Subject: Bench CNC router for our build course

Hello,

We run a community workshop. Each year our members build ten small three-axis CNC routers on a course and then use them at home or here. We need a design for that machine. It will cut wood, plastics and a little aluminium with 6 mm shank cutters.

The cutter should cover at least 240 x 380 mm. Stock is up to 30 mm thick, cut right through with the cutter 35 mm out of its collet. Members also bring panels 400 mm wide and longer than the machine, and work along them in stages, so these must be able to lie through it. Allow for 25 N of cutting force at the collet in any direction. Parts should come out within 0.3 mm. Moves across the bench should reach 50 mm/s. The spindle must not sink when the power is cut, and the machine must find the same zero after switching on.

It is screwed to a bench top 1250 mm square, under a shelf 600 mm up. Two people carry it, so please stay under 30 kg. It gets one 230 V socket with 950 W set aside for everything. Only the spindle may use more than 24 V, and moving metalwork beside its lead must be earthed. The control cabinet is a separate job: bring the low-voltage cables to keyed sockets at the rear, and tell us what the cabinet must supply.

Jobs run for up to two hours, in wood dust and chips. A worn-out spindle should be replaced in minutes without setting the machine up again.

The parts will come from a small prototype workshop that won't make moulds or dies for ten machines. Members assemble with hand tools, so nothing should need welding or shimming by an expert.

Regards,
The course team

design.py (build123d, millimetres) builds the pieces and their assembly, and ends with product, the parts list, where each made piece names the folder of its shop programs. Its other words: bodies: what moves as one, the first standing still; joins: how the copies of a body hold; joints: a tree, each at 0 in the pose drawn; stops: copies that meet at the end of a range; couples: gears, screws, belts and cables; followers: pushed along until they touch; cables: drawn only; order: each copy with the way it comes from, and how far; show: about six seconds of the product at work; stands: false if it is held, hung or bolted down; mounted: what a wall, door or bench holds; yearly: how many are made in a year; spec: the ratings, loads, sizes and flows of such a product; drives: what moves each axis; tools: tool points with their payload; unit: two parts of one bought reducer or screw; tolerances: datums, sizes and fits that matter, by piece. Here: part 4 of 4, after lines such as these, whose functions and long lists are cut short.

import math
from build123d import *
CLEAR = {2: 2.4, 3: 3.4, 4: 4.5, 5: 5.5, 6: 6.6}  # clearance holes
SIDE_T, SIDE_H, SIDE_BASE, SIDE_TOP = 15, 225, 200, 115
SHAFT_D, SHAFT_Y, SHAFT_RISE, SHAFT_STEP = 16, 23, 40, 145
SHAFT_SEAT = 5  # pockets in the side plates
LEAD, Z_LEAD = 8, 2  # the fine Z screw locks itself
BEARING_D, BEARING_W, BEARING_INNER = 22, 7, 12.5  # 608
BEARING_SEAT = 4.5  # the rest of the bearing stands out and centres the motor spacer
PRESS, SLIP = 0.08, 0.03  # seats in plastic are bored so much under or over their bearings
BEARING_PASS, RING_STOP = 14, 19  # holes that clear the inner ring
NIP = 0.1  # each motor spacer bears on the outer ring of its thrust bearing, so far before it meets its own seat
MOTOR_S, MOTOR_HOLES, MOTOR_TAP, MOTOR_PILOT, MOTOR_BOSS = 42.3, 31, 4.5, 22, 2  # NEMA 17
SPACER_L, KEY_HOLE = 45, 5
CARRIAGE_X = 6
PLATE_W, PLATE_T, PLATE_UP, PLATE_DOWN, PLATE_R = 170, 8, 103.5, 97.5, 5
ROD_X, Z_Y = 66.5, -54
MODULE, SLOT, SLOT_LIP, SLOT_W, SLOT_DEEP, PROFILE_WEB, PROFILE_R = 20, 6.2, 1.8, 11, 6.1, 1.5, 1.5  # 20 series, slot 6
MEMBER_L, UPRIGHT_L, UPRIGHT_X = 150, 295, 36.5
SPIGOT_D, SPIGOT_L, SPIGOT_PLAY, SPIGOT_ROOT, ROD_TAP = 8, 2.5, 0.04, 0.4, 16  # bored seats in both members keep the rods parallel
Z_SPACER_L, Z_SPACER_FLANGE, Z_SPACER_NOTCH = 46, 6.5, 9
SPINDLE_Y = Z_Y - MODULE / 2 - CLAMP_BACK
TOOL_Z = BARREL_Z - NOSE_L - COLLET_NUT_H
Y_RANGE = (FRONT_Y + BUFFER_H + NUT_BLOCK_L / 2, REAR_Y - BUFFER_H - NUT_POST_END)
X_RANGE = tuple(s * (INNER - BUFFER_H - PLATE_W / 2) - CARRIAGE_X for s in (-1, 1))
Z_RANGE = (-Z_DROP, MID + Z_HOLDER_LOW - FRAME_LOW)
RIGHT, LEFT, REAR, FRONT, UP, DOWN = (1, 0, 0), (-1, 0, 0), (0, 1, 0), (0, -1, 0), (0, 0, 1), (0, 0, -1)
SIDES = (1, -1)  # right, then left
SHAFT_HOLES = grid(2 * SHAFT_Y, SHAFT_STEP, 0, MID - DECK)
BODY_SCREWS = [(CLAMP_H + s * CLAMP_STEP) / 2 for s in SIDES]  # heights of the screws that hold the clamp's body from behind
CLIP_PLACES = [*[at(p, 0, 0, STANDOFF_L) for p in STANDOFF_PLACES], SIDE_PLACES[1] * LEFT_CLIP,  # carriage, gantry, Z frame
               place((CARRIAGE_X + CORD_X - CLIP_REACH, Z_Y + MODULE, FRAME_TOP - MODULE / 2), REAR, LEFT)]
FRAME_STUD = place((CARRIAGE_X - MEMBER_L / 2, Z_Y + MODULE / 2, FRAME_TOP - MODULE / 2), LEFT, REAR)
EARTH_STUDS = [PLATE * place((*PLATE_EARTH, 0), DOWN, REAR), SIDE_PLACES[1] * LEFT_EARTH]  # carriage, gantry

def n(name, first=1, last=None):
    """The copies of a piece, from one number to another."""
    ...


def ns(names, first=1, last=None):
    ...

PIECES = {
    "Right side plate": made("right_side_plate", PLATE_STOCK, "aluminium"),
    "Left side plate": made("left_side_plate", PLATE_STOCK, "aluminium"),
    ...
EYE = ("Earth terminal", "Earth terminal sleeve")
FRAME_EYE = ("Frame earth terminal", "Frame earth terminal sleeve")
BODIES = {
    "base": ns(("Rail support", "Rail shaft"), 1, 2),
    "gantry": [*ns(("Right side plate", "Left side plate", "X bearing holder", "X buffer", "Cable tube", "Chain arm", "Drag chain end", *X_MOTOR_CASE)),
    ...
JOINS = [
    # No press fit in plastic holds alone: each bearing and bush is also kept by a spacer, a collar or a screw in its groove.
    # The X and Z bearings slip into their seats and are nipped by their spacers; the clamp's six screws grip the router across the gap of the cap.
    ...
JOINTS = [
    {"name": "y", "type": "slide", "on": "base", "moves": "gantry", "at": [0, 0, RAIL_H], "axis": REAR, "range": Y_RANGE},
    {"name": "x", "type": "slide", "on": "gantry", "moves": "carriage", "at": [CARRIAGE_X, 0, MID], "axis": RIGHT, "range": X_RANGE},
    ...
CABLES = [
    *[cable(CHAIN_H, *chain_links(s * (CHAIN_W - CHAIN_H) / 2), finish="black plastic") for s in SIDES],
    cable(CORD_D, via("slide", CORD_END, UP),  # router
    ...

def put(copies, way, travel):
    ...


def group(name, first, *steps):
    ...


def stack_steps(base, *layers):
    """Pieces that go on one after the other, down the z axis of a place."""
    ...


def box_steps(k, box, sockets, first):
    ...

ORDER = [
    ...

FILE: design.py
    *[step for k, p in enumerate(CLIP_PLACES, 1) for step in stack_steps(p, f"Bundle clip-{k}", f"Clip screw-{k}")],
    group("chain arm", "Chain arm-1", put(n("Chain arm insert", 1, 2), UP, 15), put("Drag chain end-1", UP, 30), put(n("Chain end screw", 1, 2), UP, 30)),
    put("@chain arm", LEFT, 30), put(n("Chain arm washer", 1, 2), LEFT, 15), put(n("Chain arm screw", 1, 2), LEFT, 25), put("Drag chain end-2", FRONT, 30),
    *stack_steps(FRAME_STUD, "Frame earth washer-1", ns(FRAME_EYE), ns(FRAME_EYE, 2), "Frame earth screw-1"),
    *[step for k, p in enumerate(EARTH_STUDS, 1) for step in stack_steps(p, f"Earth washer-{k}", ns(EYE, k), ns(EYE, k + 2), f"Earth screw-{k}")],
    *box_steps(1, "Right connector box-1", ("Motor socket-1", "Switch socket-1"), 1),
    *box_steps(2, "Left connector box-1", ("Motor socket-3", "Switch socket-2", "Motor socket-2", "Motor socket-4"), 3),
    put(ns(EYE, 5), UP, 20), put(ns(("Mains plug", "Mains plug pins")), UP, 50),
]

def located(datum, seats, position):
    """Bored seats that keep shafts parallel, from the face that they open in."""
    return {"general": "ISO 2768-mK", "datums": [datum, *seats[:2]], "features": [{"at": p, "size": "H7", "position": position} for p in seats]}


def apart(datums, face, band):
    """A face that is cut to a close distance from the first datum."""
    return {"datums": datums, "features": [{"at": face, "place": band}]}

TOLERANCES = {
    # The X shafts are 46 apart for two blocks of 19 and the plate between them.
    "Carriage plate": {"general": "ISO 2768-mK", "datums": [[-ROD_X, 0, 0]], "features": [{"at": [-ROD_X, 0, PLATE_T], "place": 0.02}]},
    **{f"{side} side plate": located([0, SIDE_H / 3, 0], [[x + SHAFT_D / 2, y, SHAFT_SEAT / 2] for x, y in SHAFT_HOLES], 0.03) for side in ("Right", "Left")},
    "Top member": located([UPRIGHT_X + MODULE / 2, 0, -MODULE / 2], [[s * ROD_X + SPIGOT_D / 2, 0, 1 - MODULE / 2] for s in SIDES], 0.03),
    "Lower member": located([0, 0, MODULE / 2], [[s * ROD_X, (MODULE - SPIGOT_D) / 2, MODULE / 2 - 1] for s in SIDES], 0.03),
    # Uprights and rods stand side by side between the members: unequal lengths would bow the rods.
    "Z upright": apart([[SLOT_W / 2, SLOT_W / 2, 0], *[[CLEAR[5] / 2, 0, z] for z in BODY_SCREWS]], [SLOT_W / 2, SLOT_W / 2, UPRIGHT_L], 0.03),
    "Z rod": apart([[(SHAFT_D + SPIGOT_D) / 4, 0, 0], [SHAFT_D / 2, 0, UPRIGHT_L / 2]], [(SHAFT_D + SPIGOT_D) / 4, 0, UPRIGHT_L], 0.03),
    # The height of a spacer's foot over its ledge sets the nip on the thrust bearing.
    **{name: apart([[0, (BEARING_D + RING_STOP) / 4, ledge], [0, (BEARING_D + SLIP) / 2, ledge - 1], [(MOTOR_HOLES + CLEAR[3]) / 2, MOTOR_HOLES / 2, length - 1]],
                   [0, MOTOR_HOLES / 2, NIP], 0.02)
       for name, ledge, length in (("Motor spacer", BEARING_W - BEARING_SEAT, SPACER_L), ("Z motor spacer", BEARING_W, Z_SPACER_L))},
}

product = {
    "name": "DIY CNC router gantry",
    "yearly": 10,
    "pieces": PIECES,
    "bodies": BODIES,
    "joins": JOINS,
    "joints": JOINTS,
    "stops": [
        {"joint": "y", "at": Y_RANGE[0], "between": ["Y nut block-1", "Y buffer-1"]}, {"joint": "y", "at": Y_RANGE[1], "between": ["Y nut block-1", "Y buffer-3"]},
        {"joint": "x", "at": X_RANGE[0], "between": ["X buffer-2", "Left side plate-1"]}, {"joint": "x", "at": X_RANGE[1], "between": ["Housing spacer-1", "X buffer-1"]},
        {"joint": "z", "at": Z_RANGE[0], "between": ["Z buffer-1", "X block-1"]}, {"joint": "z", "at": Z_RANGE[1], "between": ["Lower member-1", "Z nut holder-1"]},
    ],
    "couples": [
        {"follows": "right y screw", "drive": "y", "ratio": -360 / LEAD, "between": ["Y lead screw-1", "Y lead nut-1"], "unit": True},
        {"follows": "left y screw", "drive": "y", "ratio": -360 / LEAD, "between": ["Y lead screw-2", "Y lead nut-2"], "unit": True},
        {"follows": "x screw", "drive": "x", "ratio": -360 / LEAD, "between": ["X lead screw-1", "X lead nut-1"], "unit": True},
        {"follows": "z screw", "drive": "z", "ratio": 360 / Z_LEAD, "between": ["Z lead screw-1", "Z lead nut-1"], "unit": True},
    ],
    "followers": [{"joint": f"{name} switch lever", "between": [f"Home switch lever-{k}", dog], "toward": -1}
                  for k, (name, dog) in enumerate((("right y", "Y nut block-1"), ("left y", "Y nut block-2"), ("x", "Carriage plate-1"), ("z", "Z dog-1")), 1)],
    "drives": [  # holding torque through the lead at 40% (25% on the fine screw); half of it is rated
        {"joint": "y", "by": ["Motor stator-1", "Motor rotor-1"], "rated": 85, "peak": 170, "speed": 50},
        {"joint": "y", "by": ["Motor stator-2", "Motor rotor-2"], "rated": 85, "peak": 170, "speed": 50},
        {"joint": "x", "by": ["X motor stator-1", "X motor rotor-1"], "rated": 65, "peak": 130, "speed": 50},
        {"joint": "z", "by": ["Motor stator-3", "Motor rotor-3"], "rated": 215, "peak": 430, "speed": 8.3},
        {"joint": "spindle", "by": ["Spindle barrel-1", "Spindle rotor-1"], "rated": 0.14, "peak": 0.4, "speed": 30000 * 6},  # 440 W at the collet
    ],
    "tools": [{"on": "Collet nut-1", "at": [CARRIAGE_X, SPINDLE_Y, TOOL_Z], "payload_kg": 2.5}],
    "cables": CABLES,
    "order": ORDER,
    "tolerances": TOLERANCES,
    "show": [
        {"move": {"y": -200, "x": -110}, "seconds": 1},
        {"move": {"z": -55, "spindle": 720}, "seconds": 0.7},
        {"move": {"x": 110, "spindle": 1800}, "seconds": 0.9, "steady": True},
        {"move": {"y": 60, "spindle": 2880}, "seconds": 1, "steady": True},
        {"move": {"x": -110, "spindle": 3960}, "seconds": 0.9, "steady": True},
        {"move": {"y": -200, "spindle": 5040}, "seconds": 1, "steady": True},
        {"move": {"z": 0, "spindle": 5760}, "seconds": 0.6},
        {"move": {"x": 0, "y": 0}, "seconds": 0.8},
    ],
    "spec": {
        "grams": 25000,
        "volts": 230, "watts": 950,  # router 710, 24 V supply 184, the rest for the controller and contactor
        "loads": [{"on": "Collet nut-1", "newtons": 25, "way": FRONT, "at": [CARRIAGE_X, SPINDLE_Y, TOOL_Z]}],
        "mates": [["Motor spacer-3", "NEMA 17"], ["Z motor spacer-1", "NEMA 17"]],
    },
    "stands": False,
    "mounted": [*ns(("Rail support", "Front bracket", "Rear bracket"), 1, 2), "Right connector box-1", "Left connector box-1", "Drag chain end-2"],
}
